**Background**

Machine shops want to load lathes, mills and presses without a person standing at the door. They need a floor-mounted six-axis industrial robot arm that picks up a part, reaches into the machine with it and comes back, shift after shift. We plan 1,500 arms a year. Like other robot makers, we have machining, sheet-metal, moulding, painting and assembly shops, and we buy castings, forgings, gears, drives, bearings, electronics and cable.

**Goals**

- Carry 10 kg, gripper included, with its centre of gravity up to 100 mm ahead of the tool face and 100 mm off its axis.
- Reach 1,587 mm from the base axis to the tool face.
- Speeds, base to tool: at least 170, 155, 200, 225, 240 and 300 °/s.
- Travel: base ±145°, shoulder and elbow 140° each in all, forearm roll ±160°, wrist bend ±100°, tool roll ±320°.
- Repeat a position within ±0.1 mm.
- Hold any pose when the power fails.
- Parts that wear or run down outside the sealed gears can be changed with the arm bolted down.

**Constraints**

- It bolts to existing floor plates. With the base axis as centre, these have eight M16 threads at (±140, ±100) and (±100, ±140) mm, and 10 mm dowels at (±130, ±130).
- The base, with its socket, stays within 550 × 400 mm of floor.
- Mass at most 175 kg.
- Tool face to ISO 9409-1-40-4-M6.
- The drives sit in a separate 220 V cabinet. Its cable ends in one size 16B plug with 72 contacts of 10 A.
- IP54, against coolant splash and dust.
- Mechanical stops on the first three axes must end a runaway at full speed, load and reach, as ISO 10218-1 asks.

The designer's answer:

**What the shoulder has to carry**

I start with the arm stretched out level, because that pose sizes most of the machine. The reach splits into 170 mm from the base axis to the shoulder, 645 mm of upper arm, 658 mm from elbow to wrist and 114 mm to the tool face. With its centre of gravity at both limits, 236 mm from the wrist's bend axis, the load puts 98 N × 1.54 m = 151 N m on the shoulder.

I estimate the links with their drives at 18 kg (upper arm), 14 kg (elbow), 8 kg (forearm) and 2 kg (wrist), centred 0.30, 0.67, 1.12 and 1.36 m out. They add about 260 N m, so J2 needs about 410 N m. The elbow, J3, needs about 140 N m by the same sum.

Repeatability picks the gears. A planetary box with three arcminutes of play would let the tool wander 1.4 mm at full reach. I take cycloidal reducers for J1 to J3 and strain-wave units for the wrist.

J2 gets a 4.9 N m motor and 105:1, which is 410 N m at 80 % efficiency. That is no more than the stretched arm takes; acceleration comes out of the 1,029 N m peak. Holding still needs 410 / 105 = 3.9 N m at the motor. J3 gets 2.4 N m and 81:1, or 155 N m.

Could the J3 motor sit at the shoulder and drive through a rod? It weighs 2.95 kg, so the move saves 2.95 × 9.81 × 0.645 = 19 N m, under 5 % of the shoulder's load. That does not justify a second link and its bearings. The motor goes on the elbow's axis.

J1 carries no weight about its axis, only inertia: about 60 kg m² stretched and loaded. Its 380 N m brings that to 190 °/s in about half a second, before counting the rotor.

**One side for the arm, the middle for the cables**

The upper arm could be a fork round the shoulder, but the coaxial J2 motor already fills the far side. A one-sided arm bolts straight to the reducer's carrier and uses its built-in main bearings. The arm is a hollow box, about 148 mm deep at mid-length with 7 mm walls. Between its cable openings, 410 N m gives only about 4 MPa, so stiffness and casting set the wall there; the open ends aren't worked out yet.

Six M14 screws hold the arm on J2. At 80 kN each and a friction of 0.1 they grip about 2 kN m, twice the peak. Their heads would crush aluminium, so a steel plate lies under each row of three.

At J1 the cables must survive ±165°. A coaxial motor would push them into a loop outside the base, in the coolant. I use a hollow reducer and set the motor 75 mm behind the axis, with a 27-tooth pinion on the 73-tooth centre gear, 99:1 in all. The wires rise loose through an acetal tube. Over 345 mm of free length they twist about 480° per metre, so they must be torsion-rated. Common robot cable allows 360° or less, so a maker must confirm this twist, or the free length must grow.

J2 and J3 have motors on their axes, so there the harness goes outside, in two loops of grey 28 mm conduit between glands and clamps. Inside the upper arm it has only a braid, behind two open recesses.

The cabinet's plug sets the wiring in the base. Power, brakes and earths take 49 contacts, and six encoder cables of seven cores would add 42, for a total of 91. A small board in the base shares the encoder supply and back-up battery, which cuts 42 to 16. That makes 65 of 72.

**A wrist that stays slim**

With the load at both limits of the brief its lever about J5 is 236 mm, so J5 and J4 each see about 25 N m with the wrist's own weight. J6 sees 9.8 N m. J4 and J5 have 200 W motors and 32.8 N m rated.

A J5 motor on its own axis would stick out about 100 mm beyond the fork. Laid across the forearm behind the fork, its body fits the 118 mm width, and it drives by a belt between equal pulleys, then 80:1. J4 also has a belt, because its gear is hollow for the wrist harness. The J6 motor weighs 0.62 kg and sits in the wrist body, straight into its gear. A shaft from the back of the forearm would fill the cable way, and moving the motor some 0.64 m back saves only about 4 N m at the shoulder.

**Stops that give way in the right place**

J1's peak of 1,140 N m is 6.8 kN on a stop at radius 167 mm. The stop is a 25 mm pin with a polyurethane buffer. Just above its 6 mm root blend the stress is about 340 MPa, or 460 with the notch, which 42CrMo4 tempered to a 650 MPa yield stands. A runaway carries about 330 J and will bend the pin, which is then renewed. Its shank is 40 mm thick and 70 mm deep in the iron, to spread that blow. J2 and J3 have 20 mm buffered pins in the upper arm, which meet a steel block, the turret's top and two cast lugs on the elbow.

**Making 1,500 sets**

The main bodies are hollow, with rooms wider than their openings, so they are sand cast round cores and then milled at the seats. The base is cast iron, since its mass never moves. The turret is ductile iron and close to its axis. The four castings beyond the shoulder are A356-T6, because each kilogram at the elbow costs 6.3 N m. The base's barrel and the shoulder and elbow drums have about 1.2° of draft.

The elbow and forearm covers are moulded ABS; the turret cover is bent sheet. Brackets and plates are laser cut. Pinions are 16MnCr5, hobbed, hardened and ground. Rings, pins, tubes and flanges are turned. Motors, reducers, belts, bearings, seals and glands are bought.

**Putting it together**

It builds from the floor up. The J1 reducer goes under the turret, and both are screwed to the base from below. Then come the J1 and J2 drives, the upper arm, the elbow with its reducer, the J4 stage and the forearm. The wrist harness is tied while the forearm's windows are still open. The wrist, the J5 drive and the arm harness follow, then grease, covers and zeroing with keys and a pin. A sling round the elbow lifts the finished arm.

For service, the J4 belt is behind the rear dome, the J5 belt behind a forearm cover, and the battery on the connector plate.

**Check against the brief**

- **Payload:** to be tested. By my mass estimates, raising a fully stretched arm takes all of J2's rated torque, as there is no balancer. The true masses and a loading cycle's effective torque have to be worked out; any excess calls for a larger motor or a balancer.
- **Reach:** met, 1,587 mm.
- **Speed:** met, at 190, 173, 223, 254, 270 and 342 °/s. J6 then runs its motor at 4,560 rpm, against 5,000 allowed.
- **Travel:** met, with ±165°, 165°, 160°, ±180°, ±115° and ±360°.
- **Repeatability:** to be tested.
- **Holding:** every motor has a brake. J2's must hold 3.9 N m; to be tested.
- **Service:** met for belts and battery. Changing the twisting J1 wires is to be tested, because their lower tie lies 215 mm inside the connector opening. So is changing the wrist harness, behind the J5 motor. The J3 encoder plug may be awkward to reach.
- **Floor plate and tool face:** met, with M16 clearance holes at (±140, ±100) and (±100, ±140), dowel holes at (±130, ±130) and four M6 on 40 mm.
- **Floor space:** met, 469 × 330 mm, because the connector box and the stop pillar lie fore and aft.
- **Mass:** not shown. The specification is 152 kg, against 175 allowed; the pieces' masses must still be added up.
- **Cabinet plug:** met on contact count. J1's 21 A peaks put 10.5 A on each of two 10 A contacts, so the drive must be held to 20 A.
- **IP54:** to be tested. Both glands rely on silicone between the wires.
- **Stops:** to be tested. I estimate that J1 comes to rest at 171 to 174° after a runaway. J2's 210 J and J3's blow, on pins in aluminium, have yet to be worked out. Drawing the bent pin is to be tested too, because it is pressed into a blind bore.

Other weak spots remain. The elbow loop bends to about 44 mm radius, tighter than is advised for conduit, so it needs a wider path. J6 may give 17 N m, but its gear allows only 14 as a cycle's mean. I also expect small shrinkage voids at the forearm's cover rim and in the shoulder cap, so the first castings get cut open.

design.py (build123d, millimetres) builds the pieces and their assembly, and ends with product, the parts list, where each made piece names the folder of its shop programs. Its other words: bodies: what moves as one, the first standing still; joins: how the copies of a body hold; joints: a tree, each at 0 in the pose drawn; stops: copies that meet at the end of a range; couples: gears, screws, belts and cables; order: each copy with the way it comes from, and how far; show: about six seconds of the product at work; stands: false if it is held, hung or bolted down; mounted: what a wall, door or bench holds; planet: wheels on a carrier; in_place: wound, tied or threaded where it sits; yearly: how many are made in a year; spec: the ratings, loads, sizes and flows of such a product; drives: what moves each axis; tools: tool points with their payload; unit: two parts of one bought reducer or screw; harnesses: wires and cables with their ends, holds and runs, cut to length. Part 1 of 4:

FILE: design.py
"""Six-axis industrial arm: 10 kg payload, 1,587 mm reach."""
import functools
import math
from collections import namedtuple

from build123d import *


X, Y, Z = Vector(1, 0, 0), Vector(0, 1, 0), Vector(0, 0, 1)
STANDING = (Align.CENTER, Align.CENTER, Align.MIN)
PITCH = {3: 0.5, 4: 0.7, 5: 0.8, 6: 1, 8: 1.25, 10: 1.5, 12: 1.75, 14: 2}
CLEAR = {3: 3.4, 4: 4.5, 5: 5.5, 6: 6.6, 8: 9, 10: 11, 12: 13.5, 14: 15.5}
HEAD = {3: (5.5, 2.5), 4: (7, 3), 5: (8.5, 4), 6: (10, 5), 8: (13, 6), 10: (16, 8), 12: (18, 10), 14: (21, 12)}  # ISO 4762: head, key
DRAFT = math.tan(math.radians(1.2))
LEAD_IN = 0.5
MID_H7 = 0.02  # the reducers' seats are cut to the middle of their tolerance

Holes = namedtuple("Holes", "plane points d depth kind", defaults=["drilled"])  # they go in against the plane's normal
Seat = namedtuple("Seat", "plane steps")  # a stepped bore: (diameter, depth), widest first
Slot = namedtuple("Slot", "plane length depth width", defaults=[4])  # for the key that zeroes an axis: round at the plane's origin, open toward its +x
Turned = namedtuple("Turned", "outside inside start cone", defaults=[(), 0, None])  # (diameter, up to z) from z = start; cone: length and depth of a long lead-in at the top
Strip = namedtuple("Strip", "path width t")  # bent sheet: its middle line (x, z), inner radius t
Gear = namedtuple("Gear", "module teeth start end")


def facing(way, x=0, y=0, z=0):
    """The plane through a point that looks along an axis."""
    return Plane((x, y, z), x_dir=Y if abs(way.X) > 0.99 else X, z_dir=way)


def polar(r, angle, x=0, y=0):
    return x + r * math.cos(math.radians(angle)), y + r * math.sin(math.radians(angle))


def circle(d, count, first=0):
    return [polar(d / 2, first + 360 * k / count) for k in range(count)]


def grid(a, b):
    return [(i * a / 2, j * b / 2) for i, j in ((1, 1), (-1, 1), (-1, -1), (1, -1))]


def pair(a):
    return [(-a / 2, 0), (a / 2, 0)]


def both_sides(points):
    return [*points, *((x, -y, *more) for x, y, *more in reversed(points) if y)]


def radial(plane, r, angle):
    """A plane moved out along a radius."""
    return Plane(plane.location * Rot(0, 0, angle) * Pos(r, 0))


def tapped(plane, points, size, depth):
    return Holes(plane, points, size, depth, "tapped")


def tapped_through(plane, points, size, depth):
    return Holes(plane, points, size, depth, "tapped through")


def on_drum(centre, radius, angle, draft=DRAFT):
    """The plane that touches the near half of a drafted drum about y, at an angle above +x; its x lies along the drum."""
    way = X.rotate(Axis.Y, -angle)
    return Plane(Vector(centre) + way * radius, x_dir=Y + way * draft, z_dir=way - Y * draft)


# ---------------------------------------------------------------- axes and pose
SHOULDER_X, SHOULDER_Z = 170, 495
UPPER_ARM, ELBOW_RISE, FOREARM, HAND = 645, 155, 640, 114
POSE = {"J1": 0, "J2": 36.5, "J3": -72, "J4": 0, "J5": -56.5, "J6": 90}
TRAVEL = {"J1": (-165, 165), "J2": (-95, 70), "J3": (-85, 75), "J4": (-180, 180), "J5": (-115, 115), "J6": (-360, 360)}

SHOULDER = Pos(SHOULDER_X, 0, SHOULDER_Z) * Rot(0, -POSE["J2"], 0)
ARM = SHOULDER * Plane((0, 0, 0), x_dir=Z, z_dir=-Y).location  # x toward J3, y backward, z outward
ELBOW = SHOULDER * Pos(0, 0, UPPER_ARM) * Rot(0, -POSE["J3"], 0) * Pos(0, 0, ELBOW_RISE)  # x is the J4 axis
WRIST = ELBOW * Pos(FOREARM, 0, 0) * Rot(0, -POSE["J5"], 0)  # x is the J6 axis

# ---------------------------------------------------------------- bought drives
Motor = namedtuple("Motor", "frame flange stator brake length pilot circle screw shaft shaft_length power_at signal_at")
MOTOR_100 = Motor(100, 10, 105, 142, 170, 95, 115, 8, 19, 35, 92, 154)
MOTOR_80 = Motor(80, 8, 78, 114, 136, 70, 90, 6, 19, 35, 101, 119)
MOTOR_60 = Motor(60, 7, 54, 82, 103, 50, 70, 5, 11, 25, 68, 91)
MOTOR_40 = Motor(40, 5, 40, 58, 88, 30, 46, 4, 8, 20, 57, 57)  # it has flying leads
MOTOR_PILOT, SOCKET_RISE = 3, 8
KEY = (6, 6, 22)  # DIN 6885 A
KEY_AT, KEY_SEAT, KEYWAY_TO, KEYWAY_END = 18, 6, 12.3, 31
KEY_PLACE = facing(X, KEY_SEAT, 0, KEY_AT).location
SHAFT_TAP = tapped(facing(Z, z=MOTOR_100.shaft_length), [(0, 0)], 5, 15)
SHAFT_FLAT, RUNNING = 0.5, 0.06
PLUGS = {"Mini-Fit 2x5": (22.2, 9.6, 9), "Micro-Fit 2x3": (9.9, 6.9, 6), "DF11 2x4": (10, 5, 5)}

Cycloid = namedtuple("Cycloid", "flange pilot carrier case_from flange_from flange_to length circle count screw bolts bolt pin throw")
REDUCER_1 = Cycloid(250, 199, 175, 8, 36, 56, 68, 233, 14, 10, circle(135, 9, 20), 12, 0, 0)
REDUCER_2 = Cycloid(190, 160, 132, 8, 31, 55, 72, 175, 16, 8, both_sides([(-27, 37), (0, 39), (27, 37)]), 14, 5, 1.2)  # size 40E
REDUCER_3 = Cycloid(145, 124, 105, 6, 24, 44, 62, 135, 16, 6, both_sides([(-21, 30), (0, 32), (21, 30)]), 10, 4, 0.9)  # size 20E
CYCLOID_PINS, RATIO_1, RATIO_4, RATIO_5, RATIO_6 = 40, 36.75, 50, 80, 80
CRANK_D, ECCENTRIC_D, DISC_PLAY = 12, 15, 0.15
O_RING_AT, O_RING_CORD, O_RING_GROOVE = 6, 2, (1.6, 2.7)
BACKLASH, SEAL_WASHER = 0.1, Turned([(9, 1)], [(5.2, 1)])  # the washer keeps grease out of a pinion's bore

# Strain-wave units: the fixed part, the output with its crossed-roller bearing, and the wave generator
CASE_4 = Turned([(109.97, 14)], [(38 + RUNNING, 5.9), (72 + RUNNING, 11.1), (66 + RUNNING, 14)])  # size 25, hollow
OUTPUT_4 = Turned([(72, 11), (66, 14.5), (84.97, 34)], [(62 + RUNNING, 24.1), (38 + RUNNING, 34)], 6)
WAVE_4 = Turned([(38, 6), (44, 12), (62, 24), (38, 33)], [(29, 33)], -33)
CASE_4_HOLES = Holes(facing(Z, z=14), circle(102, 12, 15), CLEAR[4], 14)
OUTPUT_4_TAPS = tapped(facing(Z, z=34), circle(76, 12, 15), 4, 9)
CASE_5 = Turned([(67.97, 0), (85, 13)], [(48 + RUNNING, -9.1), (60 + RUNNING, -2.9), (52 + RUNNING, 0.4), (64 + RUNNING, 10), (11 + RUNNING, 13)], -12.5)  # size 25, flat
OUTPUT_5 = Turned([(47.97, -9), (60, -3), (52, 0.5), (64, 9.9)], [(11 + RUNNING, -5), (24, 2), (61.5 + RUNNING, 9.9)], -15)
WAVE_5 = Turned([(11, -4.9), (16, 3), (61.5, 9.9), (11, 31)], start=-12)
CASE_5_HOLES = Holes(facing(Z, z=7), circle(76, 8, 22.5), CLEAR[4], 7)
CASE_5_SINKS = Holes(facing(Z, z=13), CASE_5_HOLES.points, 7.5, 6)
OUTPUT_5_TAPS = tapped(facing(-Z, z=-15), circle(30, 12), 4, 7.5)
CASE_6 = Turned([(37.97, 0), (73, 9), (56, 31.5)], [(36 + RUNNING, 19.9), (44 + RUNNING, 27.1), (31 + RUNNING, 31.5)], -3)  # size 14
OUTPUT_6 = Turned([(36, 20), (44, 27), (30.97, 34)], [(33 + RUNNING, 17), (6, 34)])
WAVE_6 = Turned([(16, 0), (33, 7), (16, 12)], start=-2)
WAVE_6_TAPS = [tapped_through(facing(way, *(way * 8 + Z * 9.5)), [(0, 0)], 3, 5) for way in (X, Y)]
CASE_6_HOLES = Holes(facing(Z, z=9), circle(65, 8, 22.5), CLEAR[4], 9)
CASE_6_TAPS = tapped(facing(-Z), circle(47, 4), 3, 7)
CASE_6_LUG = (28, 7, 10, 6)  # the slotted lug that the tool flange is zeroed on: its middle's radius, depth, width, length
J6_ZERO = Slot(radial(facing(Z, z=CASE_6.outside[-1][1]), CASE_6_LUG[0] + 2.5, 90), 3, CASE_6_LUG[3])
OUTPUT_6_TAPS = tapped(facing(Z, z=34), circle(17, 6), 4, 9)

# ---------------------------------------------------------------- base
BASE_TOP, BARREL_R, BARREL_INSIDE = 272, 137, 128
RIM = Turned([(270, 284)], [(260, 284)], BASE_TOP)  # it runs in a groove under the turret, as a labyrinth
RIM_GROOVE = Turned([(273, 286)], [(257, 286)], BASE_TOP)
FOOT, FOOT_T, FOOT_CORNER = 330, 24, 25
GUSSET_R, GUSSET_TOP, GUSSET_T = 172, 110, 12
DECK_UNDER, DECK_TOP, J1_FACE = 200, 222, 218
BOX_X, BOX_W, BOX_H, BOX_Z, BOX_WINDOW = -215, 152, 168, 92, 114
ANCHORS = Holes(facing(Z, z=FOOT_T - 2), grid(280, 200) + grid(200, 280), 17.5, FOOT_T - 2)  # for M16
ANCHOR_SPOTS = Holes(facing(Z, z=FOOT_T), ANCHORS.points, 32, 2)
DOWELS = Holes(facing(Z, z=FOOT_T), grid(260, 260), 10, FOOT_T, "reamed")
DECK_SPOT = Holes(facing(-Z, z=DECK_UNDER), [(0, 0)], 170, 2)
DECK = DECK_SPOT.plane.offset(-DECK_SPOT.depth)
SEAL_PIPE = Turned([(42.04, 14), (45, 134)], [(37, 134)], cone=(5, 1.8))  # the lip seal's hardened track, with the lead-in of DIN 3760
TUBE_1 = Turned([(76, 5), (36.6, 142)], [(31, 142)])  # it lines the pipe and stands proud of the turret's floor
TUBE_1_HOLES = Holes(facing(-Z), circle(62, 3, 60), CLEAR[4], 5)
BASE_SEAT = Seat(facing(Z, z=DECK_TOP), [(REDUCER_1.carrier + MID_H7, DECK_TOP - J1_FACE)])
SUMP = Seat(facing(Z, z=J1_FACE), [(110, 2), (42, J1_FACE - DECK.origin.Z)])  # it leads the grease from the reducer's bore to the drain
TUBE_SEAL_SEAT = Seat(DECK, [(SUMP.steps[1][0] + 2 * O_RING_GROOVE[1], O_RING_GROOVE[0])])
BASE_BOLTS = Holes(DECK, REDUCER_1.bolts, CLEAR[12], J1_FACE - DECK.origin.Z)
BASE_TUBE_TAPS = tapped(DECK, TUBE_1_HOLES.points, 4, 9)
DRAIN_PIT = Holes(SUMP.plane.offset(-SUMP.steps[0][1]), [(11, 48)], 10, 10)
DRAIN_PAD, DRAIN_PAD_W = facing(Y, DRAIN_PIT.points[0][0], 140, 210), 24  # outside the barrel
BASE_DRAIN, DRAIN_WAY = tapped(DRAIN_PAD, [(0, 0)], 8, 11), Holes(DRAIN_PAD, [(0, 0)], 6.8, 90)
WEEP_HOLES = [Holes(Plane((*polar(BARREL_R + 2, angle), DECK_TOP + 3.5), z_dir=(*polar(1, angle), 0)), [(0, 0)], 6, 19) for angle in (50, 130)]  # they drain the reducer's well
BOX_TAPS = tapped(facing(-X, BOX_X, 0, BOX_Z), grid(126, 126), 5, 12)
FLOOR_SEAT, FLOOR_LEDGE, FLOOR_OPENING = Seat(facing(-Z), [(256, 7)]), 19, 226
FLOOR_TAPS, FLOOR_COVER_D, FLOOR_COVER_T = tapped(FLOOR_SEAT.plane.offset(-7), circle(241, 4, 45), 4, 8), 254, 2
# The turret's lug meets the buffer 2 degrees past the travel. The pin stands the motor's peak torque; a runaway at full speed bends it, and it is renewed
STOP_PILLAR, STOP_PILLAR_D = facing(Z, 167, 0, 168), 80
STOP_PIN, STOP_BLEND = Turned([(40.04, 0), (25, 98)], start=-70), 6  # its thick shank spreads the blow in the iron, so that the stem gives first
BUFFER = Turned([(45, 98)], [(25.1, 98)], 62)
STOP_BORE = Holes(STOP_PILLAR, [(0, 0)], 40, -STOP_PIN.start, "bored")
RIM_ZERO = Slot(facing(Z, 128, 0, RIM.outside[0][1]), 14, 8, 8)  # the pin in the turret's skirt drops into it at zero

# ---------------------------------------------------------------- connector plate
PLATE, PLATE_T = 142, 4
GASKET_T, GASKET_GAP = 1.5, 1  # foam; a washer round each screw sets the gap
WASHERS = {4: Turned([(9, 0.8)], [(4.3, 0.8)]), 5: Turned([(10, GASKET_GAP)], [(5.3, GASKET_GAP)])}  # ISO 7089
PANEL = Plane((BOX_X - GASKET_GAP, 0, BOX_Z), x_dir=Y, z_dir=X).location  # the plate's inner face; y is up
SOCKET_Y, SOCKET_CUT, SOCKET_BACK = -30, (84, 36), 10  # size 16B bulkhead housing
BOARD, BOARD_AT, BOARD_T, BOARD_LIFT = (64, 56), (-23, 24), 1.6, 10
BOARD_HOLES = grid(56, 48)
PACK_AT, CELL_D, CELL_L = (27, 22), 14.5, 50
CLIP_T, CLIP_GRIP = 0.5, 0.35  # each leg is bent this far into the pack
CLIP_LEG, CLIP_ROOF = CELL_D + CLIP_T / 2 - CLIP_GRIP, CELL_D + CLIP_T / 2
CLIP = Strip([(29, CLIP_T / 2), (CLIP_LEG, CLIP_T / 2), (CLIP_LEG, CLIP_ROOF), (-CLIP_LEG, CLIP_ROOF), (-CLIP_LEG, 3)], 20, CLIP_T)
CLIP_FLARE = Strip([(0, 0), (2, 0), polar(4, 30, 2)], 8, CLIP_T)  # on the upper edge of each leg, to lead the pack in
CLIP_HOLES = Holes(facing(Z, z=CLIP.t), [(24, -5), (24, 5)], CLEAR[3], CLIP.t)
SOCKET_SCREWS = [(x, y + SOCKET_Y) for x, y in grid(103, 32)]
STANDOFFS = [(x + BOARD_AT[0], y + BOARD_AT[1]) for x, y in BOARD_HOLES]
STANDOFF_TAP = tapped(facing(Z, z=PLATE_T + BOARD_LIFT), [(0, 0)], 3, 6.5)
PLATE_HOLES = [tapped_through(Plane.XY, SOCKET_SCREWS, 4, PLATE_T), Holes(facing(Z, *PACK_AT), CLIP_HOLES.points, 3, PLATE_T), Holes(Plane.XY, STANDOFFS, 4.2, PLATE_T)]
BASE_TIE = Strip([(60, 1.5), (41, 1.5), (41, 110), (11, 140), (11, 158)], 24, 3)  # it falls away from the twisting wires right at the tie
BASE_TIE_TAPS = tapped(DECK, [(54, -7), (54, 7)], 4, 9)
EARTH_TAP, LUG_T = tapped(DECK, [(0, 49)], 5, 9), 0.8

# ---------------------------------------------------------------- turret
TURRET_UNDER = J1_FACE + REDUCER_1.flange_to
SKIRT_R, SKIRT_TOP, TURRET_HALF, TURRET_WALL = 150, 291, 84, 8
TURRET_FLOOR, J1_MOTOR_Z = 325, 335
PINION_1, CENTRE_GEAR = Gear(1.5, 27, 26, 40), Gear(1.5, 73, 78, 90)
J1_MOTOR_X = -PINION_1.module * (PINION_1.teeth + CENTRE_GEAR.teeth) / 2
TURRET_ROWS = [(284, -146, 146, -146, 146), (316, -142, 147, -143, 141), (346, -118, 154, -132, 92), (380, -84, 168, -108, 76), (420, -40, 190, -80, 72)]  # z, x from and to, y from and to
REAR_LEDGE, TOP_LEDGE, LEDGE_STOCK = 354, 535, 3.5
CHEEK = [(-155, 326, 6), (-112, 296, 6), (76, 296, 6), (200, 420, 6), (200, TOP_LEDGE, 6), (43, TOP_LEDGE, 3), (-138, REAR_LEDGE, 3), (-155, REAR_LEDGE, 3)]  # x, z, corner radius
TURRET_ROOM = [(-131, TURRET_FLOOR, 4), (92, TURRET_FLOOR, 10), (190, 423, 10), (190, 521, 10), (42, 521, 3), (42, 560, 3), (-131, 560, 3)]
LEDGES = [(-160, -139, REAR_LEDGE), (35, 56, TOP_LEDGE)]  # the cover's seats: x from and to, z
J2_FACE, J2_MOTOR_Y, DRUM_R, DRUM_INSIDE = -142, -52, 95, 84
DRUM_FROM = J2_FACE + REDUCER_2.flange_to
TURRET_GLAND = facing(-Y, 22, -146, 354)
GLAND_FLANGE = Turned([(88, 8)], [(40, 8)])  # M40 x 1.5
GLAND_HOLES = Holes(facing(Z, z=8), circle(74, 4, 45), CLEAR[4], 8)
SLEEVE_D, BUNDLE_D, CABLE_PORT = 28, 12, 44
GLAND_INSERT = Turned([(SLEEVE_D + 3, 20)], [(BUNDLE_D, 20)], 4)  # behind the sleeve's end; silicone fills the gaps between the wires in it
STOP_LUG = [(-182, 231.5, 2), (-145, 231.5, 2), (-145, 282, 1), (-125, 282, 2), (-125, 330, 2), (-155, 330, 3), (-182, 284, 12)]  # at the rear
LUG_HALF, LUG_INSIDE, LUG_FOOT, LUG_STOCK = 15, -148, 234, 2.5
J2_ZERO_ANGLE = 259
ZERO_BOSS = radial(facing(-Y, SHOULDER_X, -88, SHOULDER_Z), 120, J2_ZERO_ANGLE)
J2_ZERO = Slot(radial(ZERO_BOSS, -4, 180), 19, 4)
J1_AXIS, J1_MOTOR = facing(Z, z=J1_FACE), facing(-Z, J1_MOTOR_X, 0, J1_MOTOR_Z)
J1_SEAT = Seat(facing(-Z, z=TURRET_UNDER), [(REDUCER_1.pilot + MID_H7, 37), (72.02, 46.5), (62, 54), (48, J1_MOTOR_Z - TURRET_UNDER)])  # H7 for the 6811's outer ring, which floats
J1_MOTOR_SEAT = Seat(facing(Z, J1_MOTOR_X, 0, J1_MOTOR_Z), [(MOTOR_100.pilot, 3.5), (62, 11), (47, 24)])
J2_SEAT = Seat(facing(-Y, SHOULDER_X, DRUM_FROM, SHOULDER_Z), [(REDUCER_2.pilot + MID_H7, 19), (47, 26), (36, J2_MOTOR_Y - DRUM_FROM)])
J2_MOTOR_SEAT = Seat(facing(Y, SHOULDER_X, J2_MOTOR_Y, SHOULDER_Z), [(MOTOR_100.pilot, 3.5)])
J2_RELIEF = Holes(J2_SEAT.plane.offset(15), [(0, 0)], 196, 15)
J1_CASE_TAPS = tapped(J1_SEAT.plane, circle(REDUCER_1.circle, REDUCER_1.count), 10, 18)
J1_MOTOR_TAPS = tapped(J1_MOTOR_SEAT.plane, circle(MOTOR_100.circle, 4, 45), 8, 14)
J2_CASE_TAPS = tapped(J2_SEAT.plane, circle(REDUCER_2.circle, REDUCER_2.count), 8, 14)
J2_MOTOR_TAPS = tapped_through(J2_SEAT.plane.offset(-19), circle(MOTOR_100.circle, 4), 8, 16)
TURRET_GLAND_TAPS = tapped(TURRET_GLAND, GLAND_HOLES.points, 4, 10)
J1_ZERO = Holes(facing(X, SKIRT_R, 0, 281), [(0, 0)], RIM_ZERO.width, 16, "reamed")  # for the zeroing pin
J1_FILL = tapped_through(facing(Z, z=J1_MOTOR_Z), both_sides([(32, 50)]), 8, 24)  # fill and vent
J2_FILL = tapped(on_drum((SHOULDER_X, -62, SHOULDER_Z), DRUM_R + 1, 123.75), [(0, 0)], 8, 20)
J2_FILL_WAY = Holes(J2_SEAT.plane.offset(-19), [polar(73, 123.75)], 5, 6)
TURRET_TIE = Strip([(44, 1), (26, 1), (26, 41), (13, 51), (13, 64)], 24, 2)
TURRET_TIE_TAPS = tapped(facing(Z, z=J1_MOTOR_Z), [(37, -7), (37, 7)], 4, 8)
COVER_HALF, COVER_T = 78, 1.5
CHEEK_BEND, CHEEK_EDGE = (6.5, 132), [(-134.5, 364.3), (35.2, 534), (-89, 534)]  # the cheeks are bent off the rear panel
CHEEK_SEAL = (280, TURRET_WALL, 6)  # foam on the casting's slope; the cheek's edge sinks 2 into it
TURRET_COVER = Strip([(-154, REAR_LEDGE + COVER_T / 2), (-141, REAR_LEDGE + COVER_T / 2), (-135, 490), (-90, TOP_LEDGE + COVER_T / 2), (54, TOP_LEDGE + COVER_T / 2)], 2 * COVER_HALF, COVER_T)
SEAM_BEAD = (6, 4)  # sealer in the seams between the cheeks and the panels
COVER_TAPS = [tapped(facing(Z, x, 0, z), [(0, -70), (0, 70)], 4, 8) for x, z in ((-148, REAR_LEDGE), (48, TOP_LEDGE))]
COVER_HOLES = [Holes(taps.plane.offset(COVER_T), taps.points, CLEAR[4], COVER_T) for taps in COVER_TAPS]
STOP_BLOCK, BLOCK_BEVEL = (40, 20, 20), (12, 30)  # the ends of the blocks slope: height, angle
STOP_HOLES = Holes(facing(Z, z=STOP_BLOCK[2]), pair(14), CLEAR[8], STOP_BLOCK[2])
STOP_ANGLE, STOP_PAD_H = -35, 3
STOP_PAD = on_drum((SHOULDER_X, -64, SHOULDER_Z), DRUM_R + 2 + STOP_PAD_H, STOP_ANGLE, 0)
STOP_TAPS = tapped(STOP_PAD, STOP_HOLES.points, 8, 12)
CAP = Plane((SHOULDER_X, -DRUM_FROM, SHOULDER_Z), x_dir=X, z_dir=Y)  # y is down
CAP_H, CAP_WALL, CAP_LIP, CAP_NOTCH = 38, 4, 8, 6
CAP_LOBE = [(-50, -50, 12), (38, 62, 12), (-38, 138, 24), (-128, 138, 24), (-128, 28, 24)]
CAP_SCREWS = [*(polar(89, a) for a in (0, -65, -125)), (-8, 101), (-85, 132), (-122, 60)]
CAP_HOLES = Holes(facing(Z, z=CAP_LIP), CAP_SCREWS, CLEAR[4], CAP_LIP)
CAP_TAPS = tapped(CAP, CAP_SCREWS, 4, 10)

# ---------------------------------------------------------------- upper arm
J3_FACE = -135
ARM_INNER, ARM_WALL, ARM_CHAMFER = 113, 7, 11
ARM_FACE = Plane((0, 0, 188)).rotated((0, 1, 0))  # the arm thins toward the elbow
HUB_2, HUB_3 = 101, 78
ARM_BACK = [(170, 124), (310, 124), (456, 112)]
ARM_FRONT = [(144, -51), (250, -29), (360, -24), (480, -36)]
ARM_TANGENTS = (103, -64, 78, -108)  # where back and front leave the two hubs
RECESS_2 = ((0, 6), 76, (100, 55), 30)  # centre and radius at the hub and at the tip
RECESS_3 = ((UPPER_ARM, 2), 57, (587, 38), 24)
FLOOR_2, FLOOR_3 = 159, 147
GROOVE = ((175, 52), (525, 48), 26, 4)  # from, to, width, depth
ARM_BUTTONS, BUTTON_D = [(175, 20), (175, 82), (518, 18), (520, 74)], 30
BUTTON_HOLES = Holes(facing(Z, z=187), ARM_BUTTONS, 5.5, 187 - ARM_INNER)  # drilled through, to hold the arm while it is machined
ARM_SEAT_2 = Seat(facing(-Z, z=ARM_INNER), [(192, 9), (163, 23), (REDUCER_2.carrier + MID_H7, -J2_FACE - ARM_INNER), (30, 36)])
ARM_SEAT_3 = Seat(facing(-Z, UPPER_ARM, 0, ARM_INNER), [(147, 6), (127, 18), (REDUCER_3.carrier + MID_H7, -J3_FACE - ARM_INNER), (30, 28)])
ARM_BOLTS_2 = Holes(facing(Z, z=FLOOR_2), REDUCER_2.bolts, CLEAR[14], FLOOR_2 + J2_FACE)
ARM_BOLTS_3 = Holes(facing(Z, UPPER_ARM, 0, FLOOR_3), REDUCER_3.bolts, CLEAR[10], FLOOR_3 + J3_FACE)
WASHER_PLATE_2, WASHER_PLATE_3, WASHER_PLATE_T = (84, 28, 12), (62, 23, 10), 5  # steel under each row of three screws: length, width, corner radius
DOWEL, DOWEL_OUT = (8, 16), 6  # ISO 2338; one clocks the arm on each carrier
DOWEL_PLAY, DOWEL_FLOAT = 0.02, 1  # a pilot centres each link, so its dowel stands in a slot: the room across the radius and along it
ARM_DOWEL_2, ARM_DOWEL_3 = (Holes(seat.plane.offset(-seat.steps[2][1]), [at], DOWEL[0], DOWEL_OUT + 0.5, "reamed") for seat, at in ((ARM_SEAT_2, (14, 55)), (ARM_SEAT_3, (11, 43))))
ARM_VENT = tapped_through(ARM_BOLTS_2.plane, [(52, 17)], 8, ARM_BOLTS_2.depth)
HUB_PAD = (radial(facing(Z, UPPER_ARM, 0, ARM_INNER), HUB_3, -100), 3, 30, 24)  # on the front of the elbow's hub: place, rise, width, height
# A buffered pin by each hub stops its axis 3 degrees past the travel: J2 on the stop block and the turret's top, J3 on two lugs of the elbow
ARM_PIN, ARM_BUFFER, PIN_BOSS = Turned([(20.04, 50)], start=-40), Turned([(32, 50)], [(20.1, 50)], 18), (36, 49)
ARM_PIN_BORES = Holes(ARM_SEAT_2.plane, [polar(115, 14), polar(95, -130, UPPER_ARM)], 20, -ARM_PIN.start, "reamed")
ARM_DRAINS = [tapped_through(ARM_BOLTS_2.plane, [(-44, 0)], 8, ARM_BOLTS_2.depth), tapped_through(ARM_BOLTS_3.plane, [(-36, 0)], 8, ARM_BOLTS_3.depth)]
ARM_EARTH = tapped_through(facing(Z, z=ARM_INNER + ARM_WALL), [(116, 60)], 5, ARM_WALL)
CLAMPS, CLAMP_SPAN, CLAMP_SQUEEZE = [(143, 50), (551, 42)], 60, 1.5
CLAMP = Strip([(-37, 1), (-15, 1), (-15, SLEEVE_D - CLAMP_SQUEEZE + 1), (15, SLEEVE_D - CLAMP_SQUEEZE + 1), (15, 1), (37, 1)], 20, 2)
CLAMP_BUSH = (SLEEVE_D + 0.4, SLEEVE_D, CLAMP.width / 2)  # slit rubber; one half of the clamp squeezes it on the wires, the other holds the sleeve's end
CLAMP_NUTS = Holes(facing(Z, z=CLAMP.t), pair(CLAMP_SPAN), 6.4, CLAMP.t)
CLAMP_HOLES = Holes(ARM_FACE, [(u, v + s) for u, v in CLAMPS for s, _ in CLAMP_NUTS.points], CLEAR[5], ARM_WALL)

# ---------------------------------------------------------------- elbow
PINION_2, CRANK_2 = Gear(1, 20, 77, 89), Gear(1, 52, 2, 11)
PINION_3, CRANK_3 = Gear(1, 18, 66, 77), Gear(1, 36, 2, 10)
PINION_HUB = 32
NOSE, ELBOW_WALL = 143, 6
ELBOW_FROM, ELBOW_TO, ELBOW_DRUM_R, J3_MOTOR_Y = J3_FACE + REDUCER_3.flange_to, 100, 74.5, -57
ELBOW_ROWS = [(NOSE, 0, 0, 64, 64, 2), (110, 3, 4, 73, 68, 2.2), (58, 5, 12, 87, 73, 2.5), (-2, 5, 25, 103, 76, 2.7), (-56, 17, 40, 111, 76, 2.8)]  # middle x and z, lean, half height, half width, fullness
HATCH_RIM = 15
DOME_GATE = (1.6, 12, 1.8)  # the pad at which the gate is cut off
DOME_GASKET_T, DOME_FOOT_D, DOME_FOOT = 3, 8.4, 2  # foam; the cover stands on a foot at each screw
HATCH = Plane((ELBOW_ROWS[-1][0], 0, ELBOW_ROWS[-1][1]), x_dir=Z.rotate(Axis.Y, ELBOW_ROWS[-1][2]), z_dir=(-X).rotate(Axis.Y, ELBOW_ROWS[-1][2]))
HATCH_TAPS = tapped(HATCH, both_sides([(94, 38), (-18, 68), (-94, 38)]), 4, 9)
DOME_ROWS = [(0, 0, 0, 0), (18, 2, 14, 3), (36, 8, 33, 10), (51, 20, 58, 23), (61, 44, 96, 45)]  # height; inset at the rear, at the top, at the sides
BELLY_ROWS = [(-160, -50, 62, -50, 70), (-125, -62, 82, -50, 78), (-95, -74, 108, -48, 80), (-62, -82, 124, -46, 76), (-25, -76, 130, -46, 66)]  # z, x from and to, y from and to
RIBS = [(48, 103, 36), (101, 87, 24)]  # x, top, half length
RIB_W = 13
GLAND_BOSS = [(37, -48, 10, 82, 61), (25, -75, 14, 65, 55), (12, -92, 17, 47, 47)]  # middle, half length, half height
ELBOW_GLAND = facing(-Y, *GLAND_BOSS[-1][:3]).rotated((0, 45, 0))
ELBOW_BOSS = tapped(facing(-Y, 0, -80, -60), [(0, 0)], 8, 10)  # for the user's hose clip
ELBOW_LUGS = [(-42, [(64, 0, 1), (100, 0, 2), (100, 12, 4), (64, 34, 1)]), (132, [(64, -34, 1), (100, -12, 4), (100, 0, 2), (64, 0, 1)])]  # the J3 stops: the struck flank's angle, outline
ZERO_BLOCK, ZERO_R, ZERO_ANGLE, ZERO_LEAN = (42, 20, 13), ELBOW_DRUM_R + 8, 62, 17  # it leans clear of the barrel
ZERO_HOLES = Holes(facing(Z, z=ZERO_BLOCK[2]), pair(12), CLEAR[6], ZERO_BLOCK[2])
ZERO_PAD = Plane(on_drum((0, -76, -ELBOW_RISE), ZERO_R, ZERO_ANGLE).location * Rot(ZERO_LEAN, 0, 0))
ZERO_TAPS = tapped(ZERO_PAD, ZERO_HOLES.points, 6, 8.5)
J3_ZERO = Slot(radial(ZERO_HOLES.plane, 17, 180), 7, ZERO_BLOCK[2] + 0.3)
ARM_ZEROS = [Slot(radial(ARM_SEAT_2.plane, 93, 90 - J2_ZERO_ANGLE), 11, 4), Slot(radial(radial(ARM_SEAT_3.plane, ZERO_R, 90 - ZERO_ANGLE), -13, ZERO_LEAN), 12, 4)]  # in the rims of the arm's hubs
J3_SEAT = Seat(facing(-Y, 0, ELBOW_FROM, -ELBOW_RISE), [(REDUCER_3.pilot + MID_H7, 20), (47, 27), (36, J3_MOTOR_Y - ELBOW_FROM)])
J3_MOTOR_SEAT = Seat(facing(Y, 0, J3_MOTOR_Y, -ELBOW_RISE), [(MOTOR_80.pilot, 3.5)])
J3_CASE_TAPS = tapped(J3_SEAT.plane, circle(REDUCER_3.circle, REDUCER_3.count, 90), 6, 17)
J3_MOTOR_TAPS = tapped_through(J3_SEAT.plane.offset(-20), circle(MOTOR_80.circle, 4, 45), 6, 14)
J3_FILL = tapped(on_drum((0, -64, -ELBOW_RISE), ELBOW_DRUM_R + 1, 191.25), [(0, 0)], 8, 18)
J3_FILL_WAY = Holes(J3_SEAT.plane.offset(-20), [polar(55, 191.25)], 5, 7)
SIDE_PORT, SIDE_CAP_D, SIDE_CAP_T = 118, 144, 3
SIDE_TAPS = tapped(facing(Y, 0, ELBOW_TO, -ELBOW_RISE), circle(132, 6), 4, 9)
ELBOW_GLAND_TAPS = tapped(ELBOW_GLAND, GLAND_HOLES.points, 4, 10)
RIB_TAPS = [tapped(facing(Z, x, 0, top), [(0, 8 - half), (0, half - 8)], 5, 7) for x, top, half in RIBS]
BULKHEAD, J4_FLANGE = 98, 112
J4_SEAT = Seat(facing(X, NOSE), [(110 + MID_H7, NOSE - J4_FLANGE), (60, NOSE - BULKHEAD)])
J4_CASE_TAPS = tapped_through(facing(X, J4_FLANGE), CASE_4_HOLES.points, 4, J4_FLANGE - BULKHEAD)
RING = Turned([(120, 13), (59.95, 16)], [(85, 2), (27.2, 16)])
RING_X, ROOT = NOSE + 1, NOSE + 14
RING_BOLTS = Holes(facing(Z, z=8), OUTPUT_4_TAPS.points, CLEAR[4], 6)
RING_SINKS = Holes(facing(Z, z=13), RING_BOLTS.points, 8, 5)
RING_TAPS = tapped_through(facing(Z, z=13), circle(100, 6, 30), 6, 13)
TUBE_4 = Turned([(50, 3), (27, 87)], [(22, 87)])
TUBE_4_HOLES = Holes(facing(-Z), circle(40, 3), CLEAR[3], 3)
RING_TUBE_TAPS = tapped(facing(Z, z=16), TUBE_4_HOLES.points, 3, 7)
RING_DOWEL = (5, 12)  # ISO 2338; it clocks the forearm on the ring
RING_DOWEL_HOLE = Holes(RING_TAPS.plane, [(50, 0)], RING_DOWEL[0], RING_DOWEL[1] - DOWEL_OUT, "reamed")
INDEX_BLOCK, INDEX_ANGLE = (20, 9, 7), -58
INDEX_ZERO = Slot(radial(facing(Z, z=INDEX_BLOCK[2]), -5, 90), 12, 3)
J4_ZERO = Slot(radial(J4_SEAT.plane, 62, INDEX_ANGLE), 7, 6)  # in the nose
INDEX_FLAT = Plane((*polar(59, INDEX_ANGLE), 6.5), x_dir=(*polar(1, INDEX_ANGLE + 90), 0), z_dir=(*polar(1, INDEX_ANGLE), 0))
INDEX_TAPS = tapped(INDEX_FLAT, pair(11), 3, 6)
INDEX_HOLES = Holes(facing(Z, z=INDEX_BLOCK[2]), INDEX_TAPS.points, CLEAR[3], INDEX_BLOCK[2])

# ---------------------------------------------------------------- belt stages: HTD 3M, 8 wide
BELT_PITCH, BELT_W, BELT_BACK, PITCH_LINE = 3, 8, 1.2, 0.38
PULLEY_HUB, PULLEY_L, GROOVE_D, GROOVE_DEPTH, GROOVE_FLANK = 7, 17, 2, 1.25, 12
Pulley = namedtuple("Pulley", "teeth bore hub")
PULLEY_48, PULLEY_34, PULLEY_30 = Pulley(48, 38, 54), Pulley(34, 11, 37), Pulley(30, 11, 33)
J4_CENTRES, J5_CENTRES = 71.7, 130.5  # belts of 89 and 117 teeth
MOTOR_PLATE_T, SLOT_TRAVEL = 5, 4
MOTOR_PLATE_TAPS = tapped_through(facing(Z, z=MOTOR_PLATE_T), circle(MOTOR_60.circle, 4, 45), 5, MOTOR_PLATE_T)
J4_MOTOR = Plane((64, 0, -J4_CENTRES), x_dir=Z, z_dir=X)
J4_PLATE = both_sides([(-31, -31, 5), (24, -31, 5), (38, -47, 5), (86, -47, 5), (86, -22, 4), (34, -22, 5)])  # both spans of the belt are seen and felt through its fork
J4_SLOTS, J4_CAMS = both_sides([(76, 39)]), both_sides([(49, 39)])
CAM_D, CAM_THROW, CAM_HEX, CAM_HEAD = 9, 1.5, 13, 4  # two eccentric bushes in cross slots of the plate tension the belt; a socket turns them from the hatch
J4_PLATE_TAPS = tapped(Plane(J4_MOTOR.offset(MOTOR_PLATE_T).origin, x_dir=Z, z_dir=-X), J4_SLOTS + J4_CAMS, 4, 11)
ELBOW_TIE = Strip([(33, 1), (18, 1), (18, 20), (5.2, 32), (5.2, 50)], 18, 2)
ELBOW_TIE_TAPS = tapped_through(Plane((J4_CENTRES, 0, 0), x_dir=-Y, z_dir=-Z), [(28, -4.5), (28, 4.5)], 3, MOTOR_PLATE_T)

# ---------------------------------------------------------------- forearm
FORK_GAP, FORK_FLOOR, FORK_HALF, CROTCH, CROTCH_R = 35, 44, 59, 572, 11
ROOT_R, ROOT_T, POCKET_D = 58, 14, 13
FORE_ROWS = [(ROOT + 10, 56, 56, 2), (190, 48, 48, 2), (225, 43.5, 44, 2), (280, 41, 41, 2.1), (340, 39.5, 41, 2.2), (395, 41, 45, 2.4), (445, 46, 51, 2.8), (495, 49, 53, 3), (530, 48, 52, 3)]  # x, half height, half width, fullness
NECK_ROOM = [(0, ROOT + 8), (27, ROOT + 8), (27, ROOT + 13), (33, ROOT + 13), (38, ROOT + 18), (38, 230), (36, 280), (34.5, 340), (36, 395), (33.5, 416), (33.5, 460), (0, 460)]  # radius, x
BEAD = (ROOT + 10, 445, 6)  # the bead along each side: from, to, radius
OVAL = both_sides([(411, -35, 43), (500, -54.5, 400), (695, -54, 53)])  # the outline of the side covers
OVAL_TOP = both_sides([(442, -24, 29), (515, -40.5, 340), (682, -40, 39)])
FORE_COVER_H, FORE_COVER_RIM, SHELL, SCREW_LAND = 20, 5, 2.5, 3
FORE_SCREWS = both_sides([(446, 33.5), (516, 46), (612, 47.5), (688, 0)])
FORE_COVER_TAPS = [tapped(facing(way, y=way.Y * FORK_HALF), FORE_SCREWS, 4, 9) for way in (Y, -Y)]
FORK_SEATS = [Seat(facing(way, FOREARM, way.Y * FORK_FLOOR), [(68, FORK_FLOOR - FORK_GAP)]) for way in (Y, -Y)]
FORK_TAPS = [tapped_through(seat.plane, circle(76, count, 180 / count), 4, FORK_FLOOR - FORK_GAP) for seat, count in zip(FORK_SEATS, (8, 4))]
J5_LAND = Holes(FORE_COVER_TAPS[0].plane, [(FOREARM, 0)], 86, FORK_HALF - FORK_FLOOR)
FORK_ZERO = Holes(facing(Z, z=2), [(705, 25)], 40, 4)  # a slot sawn in the far tip, for the key that zeroes J5
ROOT_SEAT = Seat(facing(-X, ROOT), [(60, ROOT_T)])
ROOT_BOLTS = Holes(ROOT_SEAT.plane, RING_TAPS.points, CLEAR[6], ROOT_T)
ROOT_DOWEL_HOLE = RING_DOWEL_HOLE._replace(plane=ROOT_SEAT.plane, depth=DOWEL_OUT + 0.5)
J5_MOTOR = Plane((FOREARM - J5_CENTRES, FORK_FLOOR, 0), x_dir=-X, z_dir=Y)
J5_PLATE = both_sides([(-53, -31, 5), (40, -31, 5), (61, -24, 5)])
J5_SLOTS = both_sides([(-43, 22), (52, 17)])
J5_PLATE_TAPS = tapped_through(J5_MOTOR, J5_SLOTS, 4, FORK_FLOOR - FORK_GAP)
SIDE_POCKET = both_sides([(417, -30, 36), (500, -49, 380), (690, -49, 48)])
MOTOR_ROOM = both_sides([(424, -27, 10), (458, -39, 30), (505, -47, 60), (CROTCH - 6, -48, 8)])
MOTOR_WINDOW, CABLE_WINDOW = (467, 544, 33), (440, 552, 34)  # x from and to, half height
FORE_TIE = Strip([(424, 1), (443.5, 1), (443.5, -34), (392, -34)], 18, 2)
FORE_FLOOR = facing(-Y, y=-FORK_FLOOR)
FORE_TIE_TAPS = tapped_through(FORE_FLOOR, [(430, -4.5), (430, 4.5)], 3, FORK_FLOOR - FORK_GAP)
WRIST_TIE = Strip([(555, 1), (572, 1), (572, 16), (598, 16)], 18, 2)
WRIST_TIE_TAPS = tapped_through(FORE_FLOOR, [(560, -4.5), (560, 4.5)], 3, FORK_FLOOR - FORK_GAP)

# ---------------------------------------------------------------- wrist
WRIST_HALF, WRIST_HUB_R, WRIST_FACE, WRIST_ROOM = 31, 30, 66, (-33.5, 44)
WRIST_ROOM_BLEND = 8.5  # the room's end follows the round back, for an even wall
WRIST_SIDE = [(-38, -27, 13), (48, -27, 3), (48, 27, 3), (-38, 27, 13)]
NECK = [(0, 22), (24, 22), (31, 42), (33, 50), (36.5, 53.5), (36.5, WRIST_FACE), (0, WRIST_FACE)]  # radius, x
J6_MOTOR_X = 58
WRIST_SEAT = Seat(facing(X, WRIST_FACE), [(56, 19)])  # it takes the adapter, the motor's flange and its screws
J5_ZERO = Slot(facing(Y, 54, FORK_GAP - 1), 18, 3)  # in the far one of the neck's two flats
WRIST_OUTPUT_SEAT = Seat(facing(Y, y=WRIST_HALF), [(48, 2)])
JOURNAL_SEAT = Seat(facing(-Y, y=-WRIST_HALF), [(38, 12)])
WRIST_SPOT = Holes(facing(-Y, y=19), [(0, 0)], 37.6, 6)
WRIST_BOLTS = Holes(facing(-Y, y=25), OUTPUT_5_TAPS.points, CLEAR[4], 4)
J6_CASE_TAPS = tapped(WRIST_SEAT.plane, CASE_6_HOLES.points, 4, 8.5)
JOURNAL = Turned([(37.97, 3), (56, 6), (43, 11), (40.01, 19)], [(28, 19)])  # a light press fit in the 6808's inner ring
GROMMET = Turned([(28.6, 19), (34, 21)], [(4.5, 13), (20, 21)], 7)  # it grips the J6 leads on the wrist's side and lines the journal
JOURNAL_HOLES = Holes(facing(Z, z=6), circle(50, 6), CLEAR[3], 3)
JOURNAL_TAPS = tapped(JOURNAL_SEAT.plane, JOURNAL_HOLES.points, 3, 6)
BEARING_CAP = Turned([(67.95, 5), (84, 10)], [(52.02, 7.5), (49, 10)])  # the outer ring floats, as the reducer locates the wrist
BEARING_CAP_HOLES = Holes(facing(Z, z=10), FORK_TAPS[1].points, CLEAR[4], 5)
ADAPTER = Turned([(55.97, 8)], [(30, 4.5), (38, 8)])
ADAPTER_TAPS = tapped_through(facing(-Z), circle(MOTOR_40.circle, 4, 45), 4, 8)
ADAPTER_SINKS = Holes(facing(-Z), CASE_6_TAPS.points, 6, 4)
ADAPTER_HOLES = Holes(facing(-Z, z=4), ADAPTER_SINKS.points, CLEAR[3], 4)
TOOL_FLANGE = Turned([(50, 16)], [(31, 2), (5, 9.5), (25, 16)])  # ISO 9409-1-40-4-M6
TOOL_PLUG = tapped_through(facing(Z, z=TOOL_FLANGE.inside[1][1]), [(0, 0)], 6, 7.5)  # it shuts the way to the gear's grease
TOOL_TAPS = tapped(facing(Z, z=16), circle(40, 4, 45), 6, 9)
TOOL_DOWEL = Holes(facing(Z, z=16), [(20, 0)], 6, 7, "reamed")
TOOL_INDEX_TAPS = INDEX_TAPS._replace(plane=facing(-X, -23, 0, 5))  # the last 6 mm of the rim are free for the tool
TOOL_SINKS = Holes(TOOL_PLUG.plane, OUTPUT_6_TAPS.points, 7.5, 4.2)
TOOL_BOLTS = Holes(TOOL_SINKS.plane.offset(-TOOL_SINKS.depth), TOOL_SINKS.points, CLEAR[4], 3.3)


# ---------------------------------------------------------------- sketches and features
def inward(points, by):
    """An anticlockwise outline's points, moved in by a distance."""
    moved = []
    for a, b, c in zip([points[-1], *points], points, [*points[1:], points[0]]):
        a, b, c = (Vector(*p[:2]) for p in (a, b, c))
        m, n = Z.cross(b - a).normalized(), Z.cross(c - b).normalized()
        moved.append(b + (m + n) * (by / (1 + m.dot(n))))
    return moved


def rounded(corners, inset=0):
    """An anticlockwise outline through (x, y, corner radius)."""
    points, arcs = inward(corners, inset), []
    for a, b, c, corner in zip([points[-1], *points], points, [*points[1:], points[0]], corners):
        u, v = (a - b).normalized(), (c - b).normalized()
        r, half = max(corner[2] + math.copysign(1, u.cross(v).Z) * inset, 1), math.acos(u.dot(v)) / 2
        arcs.append((b + u * (r / math.tan(half)), b + (u + v).normalized() * (r / math.sin(half) - r), b + v * (r / math.tan(half))))
    lines = [Edge.make_line(a[2], b[0]) for a, b in zip(arcs, [*arcs[1:], arcs[0]])]
    return Face(Wire([e for arc, line in zip(arcs, lines) for e in (Edge.make_three_point_arc(*arc), line)]))


def box_corners(x0, x1, half, r):
    return [(x0, -half, r), (x1, -half, r), (x1, half, r), (x0, half, r)]


def smooth(points):
    return Face(Wire([Edge.make_spline([Vector(p) for p in points], periodic=True, parameters=list(range(len(points) + 1)))]))


def oval(x0, x1, y0, y1, n=2):
    """A section that is longest at y = 0; n is 2 for an ellipse and 3 for a full one."""
    points = []
    for c, s in circle(2, 24, 180):
        r = (abs(c) ** n + abs(s) ** n) ** (-1 / n)
        points.append(((x0 + x1) / 2 + r * c * (x1 - x0) / 2, r * s * (y1 if s > 0 else -y0)))
    return smooth(points)


def lofted(sections, ruled=False):
    return Solid.make_loft([s.outer_wire() for s in sections], ruled)


def tapered(corners, plane, levels):
    """A prism through levels of (height, inset)."""
    return lofted([plane.offset(h) * rounded(corners, inset) for h, inset in levels], True)


def slab(corners, half):
    """A prism across y that is drafted both ways from y = 0."""
    return tapered(corners, Plane.XZ, [(-half, half * DRAFT), (0, 0), (half, half * DRAFT)])


def prism(face, plane, z0, z1):
    return Solid.extrude(plane.offset(z0) * face, plane.z_dir * (z1 - z0))


def half_section(points):
    """A face through (radius, z), to be revolved about z."""
    return Face(Wire.make_polygon([(r, 0, z) for r, z in points]))


def spun(points, plane=Plane.XY):
    return plane * Solid.revolve(half_section(points), 360, Axis.Z)


def rod(d, z0, z1, plane=Plane.XY, at=(0, 0), d1=None):
    return spun([(0, z0), (d / 2, z0), ((d1 or d) / 2, z1), (0, z1)], Plane(plane.location * Pos(*at)))

def profile(turned, edge=LEAD_IN):
    """The corners (radius, z) of a turned piece, up its outside and down its bore, with its edges chamfered."""
    def stairs(steps):
        return [p for (d, z), low in zip(steps, [turned.start, *(s[1] for s in steps)]) for p in (Vector(d / 2, low), Vector(d / 2, z))]
    points, out = stairs(turned.outside) + stairs(turned.inside or [(0, turned.outside[-1][1])])[::-1], []
    for a, b, c in zip([points[-1], *points], points, [*points[1:], points[0]]):
        size = min(edge, (a - b).length * 0.6, (c - b).length * 0.6)
        convex = b.X > 0 and size and (b - a).cross(c - b).Z > 0
        before, after = turned.cone if turned.cone and b is points[2 * len(turned.outside) - 1] else (size, size)
        out += [b + (a - b).normalized() * before, b + (c - b).normalized() * after] if convex else [b]
    return [(p.X, p.Y) for p in out]


def turn(turned, edge=LEAD_IN):
    revolve(half_section(profile(turned, edge)), Axis.Z)


def drill(*patterns):
    """Cuts holes. A blind thread has its core hole three pitches deeper."""
    tools = []
    for h in patterns:
        section = [(0, 0), (h.d / 2, 0), (h.d / 2, -h.depth)]
        if h.kind == "tapped":
            core = round(h.d - PITCH[h.d] + 0.01, 1) / 2
            section += [(core, -h.depth), (core, -h.depth - 3 * PITCH[h.d])]
        tool = spun([*section, (0, section[-1][1])])
        tools += [h.plane.location * Pos(*p) * tool for p in h.points]
    add(tools, mode=Mode.SUBTRACT)


def bore(*seats):
    """Cuts stepped bores, each step with a lead-in."""
    for seat in seats:
        section, top = [(0, 0)], 0
        for d, depth in seat.steps:
            section += [(d / 2 + LEAD_IN, -top), (d / 2, -top - LEAD_IN), (d / 2, -depth)]
            top = depth
        add(spun([*section, (0, -top)], seat.plane), mode=Mode.SUBTRACT)


def notch(*slots):
    for slot in slots:
        r = slot.width / 2
        sides = Wire.make_polygon([(0, -r), (slot.length, -r), (slot.length, r), (0, r)], close=False)
        add(prism(Face(Wire([*sides.edges(), Edge.make_three_point_arc((0, r), (-r, 0), (0, -r))])), slot.plane, -slot.depth, 0), mode=Mode.SUBTRACT)


def dowel_plane(dowel):
    """The plane at a dowel's mouth, with its x along the radius."""
    x, y = dowel.points[0]
    return radial(dowel.plane, math.hypot(x, y), math.degrees(math.atan2(y, x)))


def dowel_slot(dowel):
    with BuildPart() as slot:
        with BuildSketch(dowel_plane(dowel)):
            SlotCenterToCenter(DOWEL_FLOAT, dowel.d + DOWEL_PLAY)
        extrude(amount=-dowel.depth)
    return slot.part


def blended(a, b, r):
    """Two bodies joined with a cast fillet."""
    both = a.fuse(b)
    return both.fillet(r, new_edges(a, b, combined=both))


def strip_section(strip):
    """The side view of bent sheet."""
    path, sides = [Vector(p) for p in strip.path], []
    for side in (strip.t / 2, -strip.t / 2):
        at, edges = path[0] + Z.cross(path[1] - path[0]).normalized() * side, []
        for a, b, c in zip(path, path[1:], path[2:]):
            u, v = (b - a).normalized(), (c - b).normalized()
            hand, half = math.copysign(1, u.cross(v).Z), math.acos(u.dot(v)) / 2
            centre, r = b + (v - u).normalized() * (1.5 * strip.t / math.cos(half)), 1.5 * strip.t - hand * side
            arc = (centre - Z.cross(u) * hand * r, centre - (v - u).normalized() * r, centre - Z.cross(v) * hand * r)
            edges += [Edge.make_line(at, arc[0]), Edge.make_three_point_arc(*arc)]
            at = arc[2]
        sides.append([*edges, Edge.make_line(at, path[-1] + Z.cross(path[-1] - path[-2]).normalized() * side)])
    ends = [Edge.make_line(sides[0][k] @ -k, sides[1][k] @ -k) for k in (0, -1)]
    return Plane.XZ * Face(Wire([*sides[0], *sides[1], *ends]))


def gear_outline(gear):
    """Involute teeth of 20 degrees, with a tooth on +x."""
    pitch, pressure = gear.module * gear.teeth / 2, math.radians(20)
    base, tip, root = pitch * math.cos(pressure), pitch + gear.module, pitch - 1.25 * gear.module

    def half_angle(r):
        at = math.acos(min(base / r, 1))
        return math.degrees((math.pi * gear.module / 2 - BACKLASH) / (2 * pitch) + math.tan(pressure) - pressure - math.tan(at) + at)
    low, edges, step = max(base, root), [], 360 / gear.teeth
    for k in range(gear.teeth):
        for side in (-1, 1):
            edges.append(Edge.make_three_point_arc(*(polar(r, k * step + side * half_angle(r)) for r in (low, (low + tip) / 2, tip))))
            if low > root:
                edges.append(Edge.make_line(*(polar(r, k * step + side * half_angle(low)) for r in (root, low))))
        edges.append(Edge.make_three_point_arc(*(polar(tip, k * step + s * half_angle(tip)) for s in (-1, 0, 1))))
        edges.append(Edge.make_three_point_arc(*(polar(root, k * step + a) for a in (half_angle(low), step / 2, step - half_angle(low)))))
    return Pos(0, 0, gear.start) * Face(Wire(edges))


# ---------------------------------------------------------------- castings
def block_pad(plane, start, width):
    """The pad under a block; it runs on to the mould's parting."""
    return tapered(box_corners(start, -plane.origin.Y, width / 2 + 2, 3), plane, [(-15, -1), (0, 0)])


@functools.cache
def base_skin():
    with BuildPart() as skin:
        foot = tapered(box_corners(-FOOT / 2, FOOT / 2, FOOT / 2, FOOT_CORNER), Plane.XY, [(0, 0), (FOOT_T - 2, 0.5), (FOOT_T, 2.5)])
        add(blended(foot, rod(2 * (BARREL_R + BASE_TOP * DRAFT), 0, RIM.outside[0][1], d1=2 * BARREL_R), 8))
        add(tapered(box_corners(BOX_X - 20, -60, BOX_W / 2, 6), Plane.XY, [(0, 0), (BOX_H - 3, BOX_H * DRAFT), (BOX_H, BOX_H * DRAFT + 3)]))
        split(bisect_by=Plane.YZ.offset(BOX_X))
        gusset = lofted([Plane.XY.offset(FOOT_T - 2) * rounded(box_corners(120, GUSSET_R, GUSSET_T / 2 + 2, 5)), Plane.XY.offset(GUSSET_TOP) * rounded(box_corners(120, BARREL_R, GUSSET_T / 2, 4))])
        with PolarLocations(0, 4, 45):
            add(gusset)
        x, _, z = STOP_PILLAR.origin
        add(tapered(box_corners(90, x + STOP_PILLAR_D / 2, STOP_PILLAR_D / 2, STOP_PILLAR_D / 2 - 2), Plane.XY, [(0, -z * DRAFT), (z - 2, 0), (z, 2)]))
        add(tapered(box_corners(120, DRAIN_PAD.origin.Y + 3, DRAIN_PAD_W / 2, 3), radial(facing(Z, DRAIN_PAD.origin.X), 0, 90), [(0, -DECK_TOP * DRAFT), (DECK_TOP, 0)]))
    return skin.part


@functools.cache
def base_rooms():
    """The cable room under the deck with the connector box, and the reducer's well above it."""
    with BuildPart() as under:
        add(rod(2 * BARREL_INSIDE + 6, FLOOR_LEDGE, DECK_UNDER))
        fillet(under.edges().filter_by(GeomType.CIRCLE), 8)
        add(rod(FLOOR_OPENING, 0, FLOOR_LEDGE))
        add(prism(rounded(box_corners(-BOX_WINDOW / 2, BOX_WINDOW / 2, BOX_WINDOW / 2, 8)), BOX_TAPS.plane, -20, 0))
        add(prism(rounded(box_corners(-65, 65, 68, 10)), facing(-X, BOX_X, 0, BOX_Z - 2), -130, -18))
    with BuildPart() as well:
        add(rod(2 * BARREL_INSIDE, DECK_TOP, BASE_TOP + 45))
        fillet(well.edges().sort_by(Axis.Z)[0], 6)
    return under.part, well.part


def make_base():
    with BuildPart() as part:
        add(base_skin())
        add(base_rooms(), mode=Mode.SUBTRACT)
        split(bisect_by=Plane.XY.offset(BASE_TOP), keep=Keep.BOTTOM)
        turn(RIM, 0)
        notch(RIM_ZERO)
        with Locations(DRAIN_PAD):
            Box(2 * DRAIN_PAD_W, DRAIN_PAD_W + 2, 10, align=STANDING, mode=Mode.SUBTRACT)
        drill(DECK_SPOT, ANCHOR_SPOTS)
        bore(BASE_SEAT, SUMP, TUBE_SEAL_SEAT, FLOOR_SEAT)
        drill(ANCHORS, DOWELS, BASE_BOLTS, BASE_TUBE_TAPS, DRAIN_PIT, DRAIN_WAY, BOX_TAPS, STOP_BORE, BASE_TIE_TAPS, EARTH_TAP, FLOOR_TAPS)
        drill(BASE_DRAIN, *WEEP_HOLES)
    return part.part


def drum(r, y0, y1, x, z):
    """A barrel about y, drafted both ways from y = 0."""
    return spun([(0, y0), (r, y0), (r + max(-y0, y1) * DRAFT, 0), (r, y1), (0, y1)], Plane((x, 0, z), x_dir=-X, z_dir=Y))


def turret_neck(wall=0):
    return lofted([Plane.XY.offset(z) * oval(x0 + wall, x1 - wall, y0 + wall, y1 - 2 * wall) for z, x0, x1, y0, y1 in TURRET_ROWS])


@functools.cache
def turret_skin():
    with BuildPart() as skin:
        cheeks = slab([(x, z + LEDGE_STOCK * (z in (REAR_LEDGE, TOP_LEDGE)), r) for x, z, r in CHEEK], TURRET_HALF)
        add(blended(blended(cheeks, turret_neck(), 12), drum(DRUM_R, DRUM_FROM, CAP.origin.Y, SHOULDER_X, SHOULDER_Z), 2.5))
        add(spun([(0, TURRET_UNDER), (SKIRT_R, TURRET_UNDER), (SKIRT_R, SKIRT_TOP), (SKIRT_R - 10, SKIRT_TOP + 8), (0, SKIRT_TOP + 8)]))
        add(tapered(CAP_LOBE, CAP, [(-8, 0), (0, 0.2)]))
        add(rod(100, -70, 0, TURRET_GLAND, d1=91))
        add(rod(34, ZERO_BOSS.origin.Y, 0, facing(-Y, *ZERO_BOSS.origin), d1=23))
        add(block_pad(on_drum(STOP_PAD.origin, LUG_STOCK, STOP_ANGLE), -STOP_BLOCK[0] / 2 - 1, STOP_BLOCK[1]))
        add(slab(STOP_LUG, LUG_HALF + LUG_STOCK))
    return skin.part


def turret_pad(top=J1_MOTOR_Z):
    """The raised seat of the J1 motor and the cable tie."""
    return prism(rounded(box_corners(-140, 50, 62, 12)), Plane.XY, TURRET_FLOOR - 5, top)


@functools.cache
def turret_room():
    with BuildPart() as room:
        add(turret_neck(TURRET_WALL + 3))
        split(bisect_by=Plane.XY.offset(TURRET_FLOOR))
        add(prism(rounded(TURRET_ROOM), Plane.XZ, TURRET_WALL - TURRET_HALF, TURRET_HALF - TURRET_WALL))
        add(prism(rounded(CAP_LOBE, 13), CAP, -20, 0))
        add([rod(14, -17, 0, CAP, at) for at in CAP_SCREWS], mode=Mode.SUBTRACT)
        add(rod(2 * DRUM_R, -60, 0, J2_MOTOR_SEAT.plane), mode=Mode.SUBTRACT)
        add(rod(2 * DRUM_INSIDE, 0, CAP.origin.Y - J2_MOTOR_Y, J2_MOTOR_SEAT.plane))
        add(rod(CABLE_PORT, -70, 0, TURRET_GLAND))
        add(turret_pad(), mode=Mode.SUBTRACT)
    return room.part


def make_turret():
    with BuildPart() as part:
        add(turret_skin())
        add(turret_room(), mode=Mode.SUBTRACT)
        for x0, x1, z in LEDGES:
            with Locations(((x0 + x1) / 2, 0, z)):
                Box(x1 - x0, 200, 10, align=STANDING, mode=Mode.SUBTRACT)
        with BuildSketch(J1_SEAT.plane):
            Circle(2 * SKIRT_R)
            with Locations((LUG_INSIDE, 0)):
                Rectangle(50, 2 * LUG_HALF, align=(Align.MAX, Align.CENTER), mode=Mode.SUBTRACT)
        extrude(amount=50, mode=Mode.SUBTRACT)
        split(bisect_by=Plane.XY.offset(LUG_FOOT))
        add(spun(profile(RIM_GROOVE, 0)), mode=Mode.SUBTRACT)
        for x, z in ((-STOP_BLOCK[0], 0), (STOP_BLOCK[0] / 2 + 1, -STOP_PAD_H)):
            with Locations(STOP_PAD.location * Pos(x, 0, z)):
                Box(70, 40, 10, align=(Align.MIN, Align.CENTER, Align.MIN), mode=Mode.SUBTRACT)
        notch(J2_ZERO)
        drill(J2_RELIEF, J2_FILL_WAY)
        bore(J1_SEAT, J1_MOTOR_SEAT, J2_SEAT, J2_MOTOR_SEAT)
        drill(J1_CASE_TAPS, J1_MOTOR_TAPS, J2_CASE_TAPS, J2_MOTOR_TAPS, TURRET_GLAND_TAPS, J1_ZERO, J1_FILL, J2_FILL, TURRET_TIE_TAPS, CAP_TAPS, STOP_TAPS, *COVER_TAPS)
    return part.part


def cap_body(inset):
    """The shoulder cap's outside, or with its wall as inset the room in it."""
    top, r = CAP_H - inset, DRUM_R - inset
    with BuildPart() as body:
        add(rod(2 * r, 0, top, d1=2 * r - 3))
        fillet(body.edges().sort_by(Axis.Z)[-1], 7 - inset)
        add(tapered(CAP_LOBE, Plane.XY, [(0, inset), (top - 8, inset + 1.2), (top - 4, inset + 5)]))
    return body.part


def cap_notches(grow, z0):
    """The slots down the rim in which the screws lie."""
    ways = [0, -65, -125, 45, 90, 180]
    corners = box_corners(-CAP_NOTCH - grow, 24, CAP_NOTCH + grow, CAP_NOTCH + grow - 0.5)
    return [tapered(corners, Plane(Pos(*at) * Rot(0, 0, way)), [(z0, 0), (CAP_H + 1, -1.2)]) for at, way in zip(CAP_SCREWS, ways)]


@functools.cache
def cap_skin():
    return cap_body(0).cut(*cap_notches(0, CAP_LIP))


@functools.cache
def cap_room():
    return cap_body(CAP_WALL).cut(*cap_notches(CAP_WALL, -1))
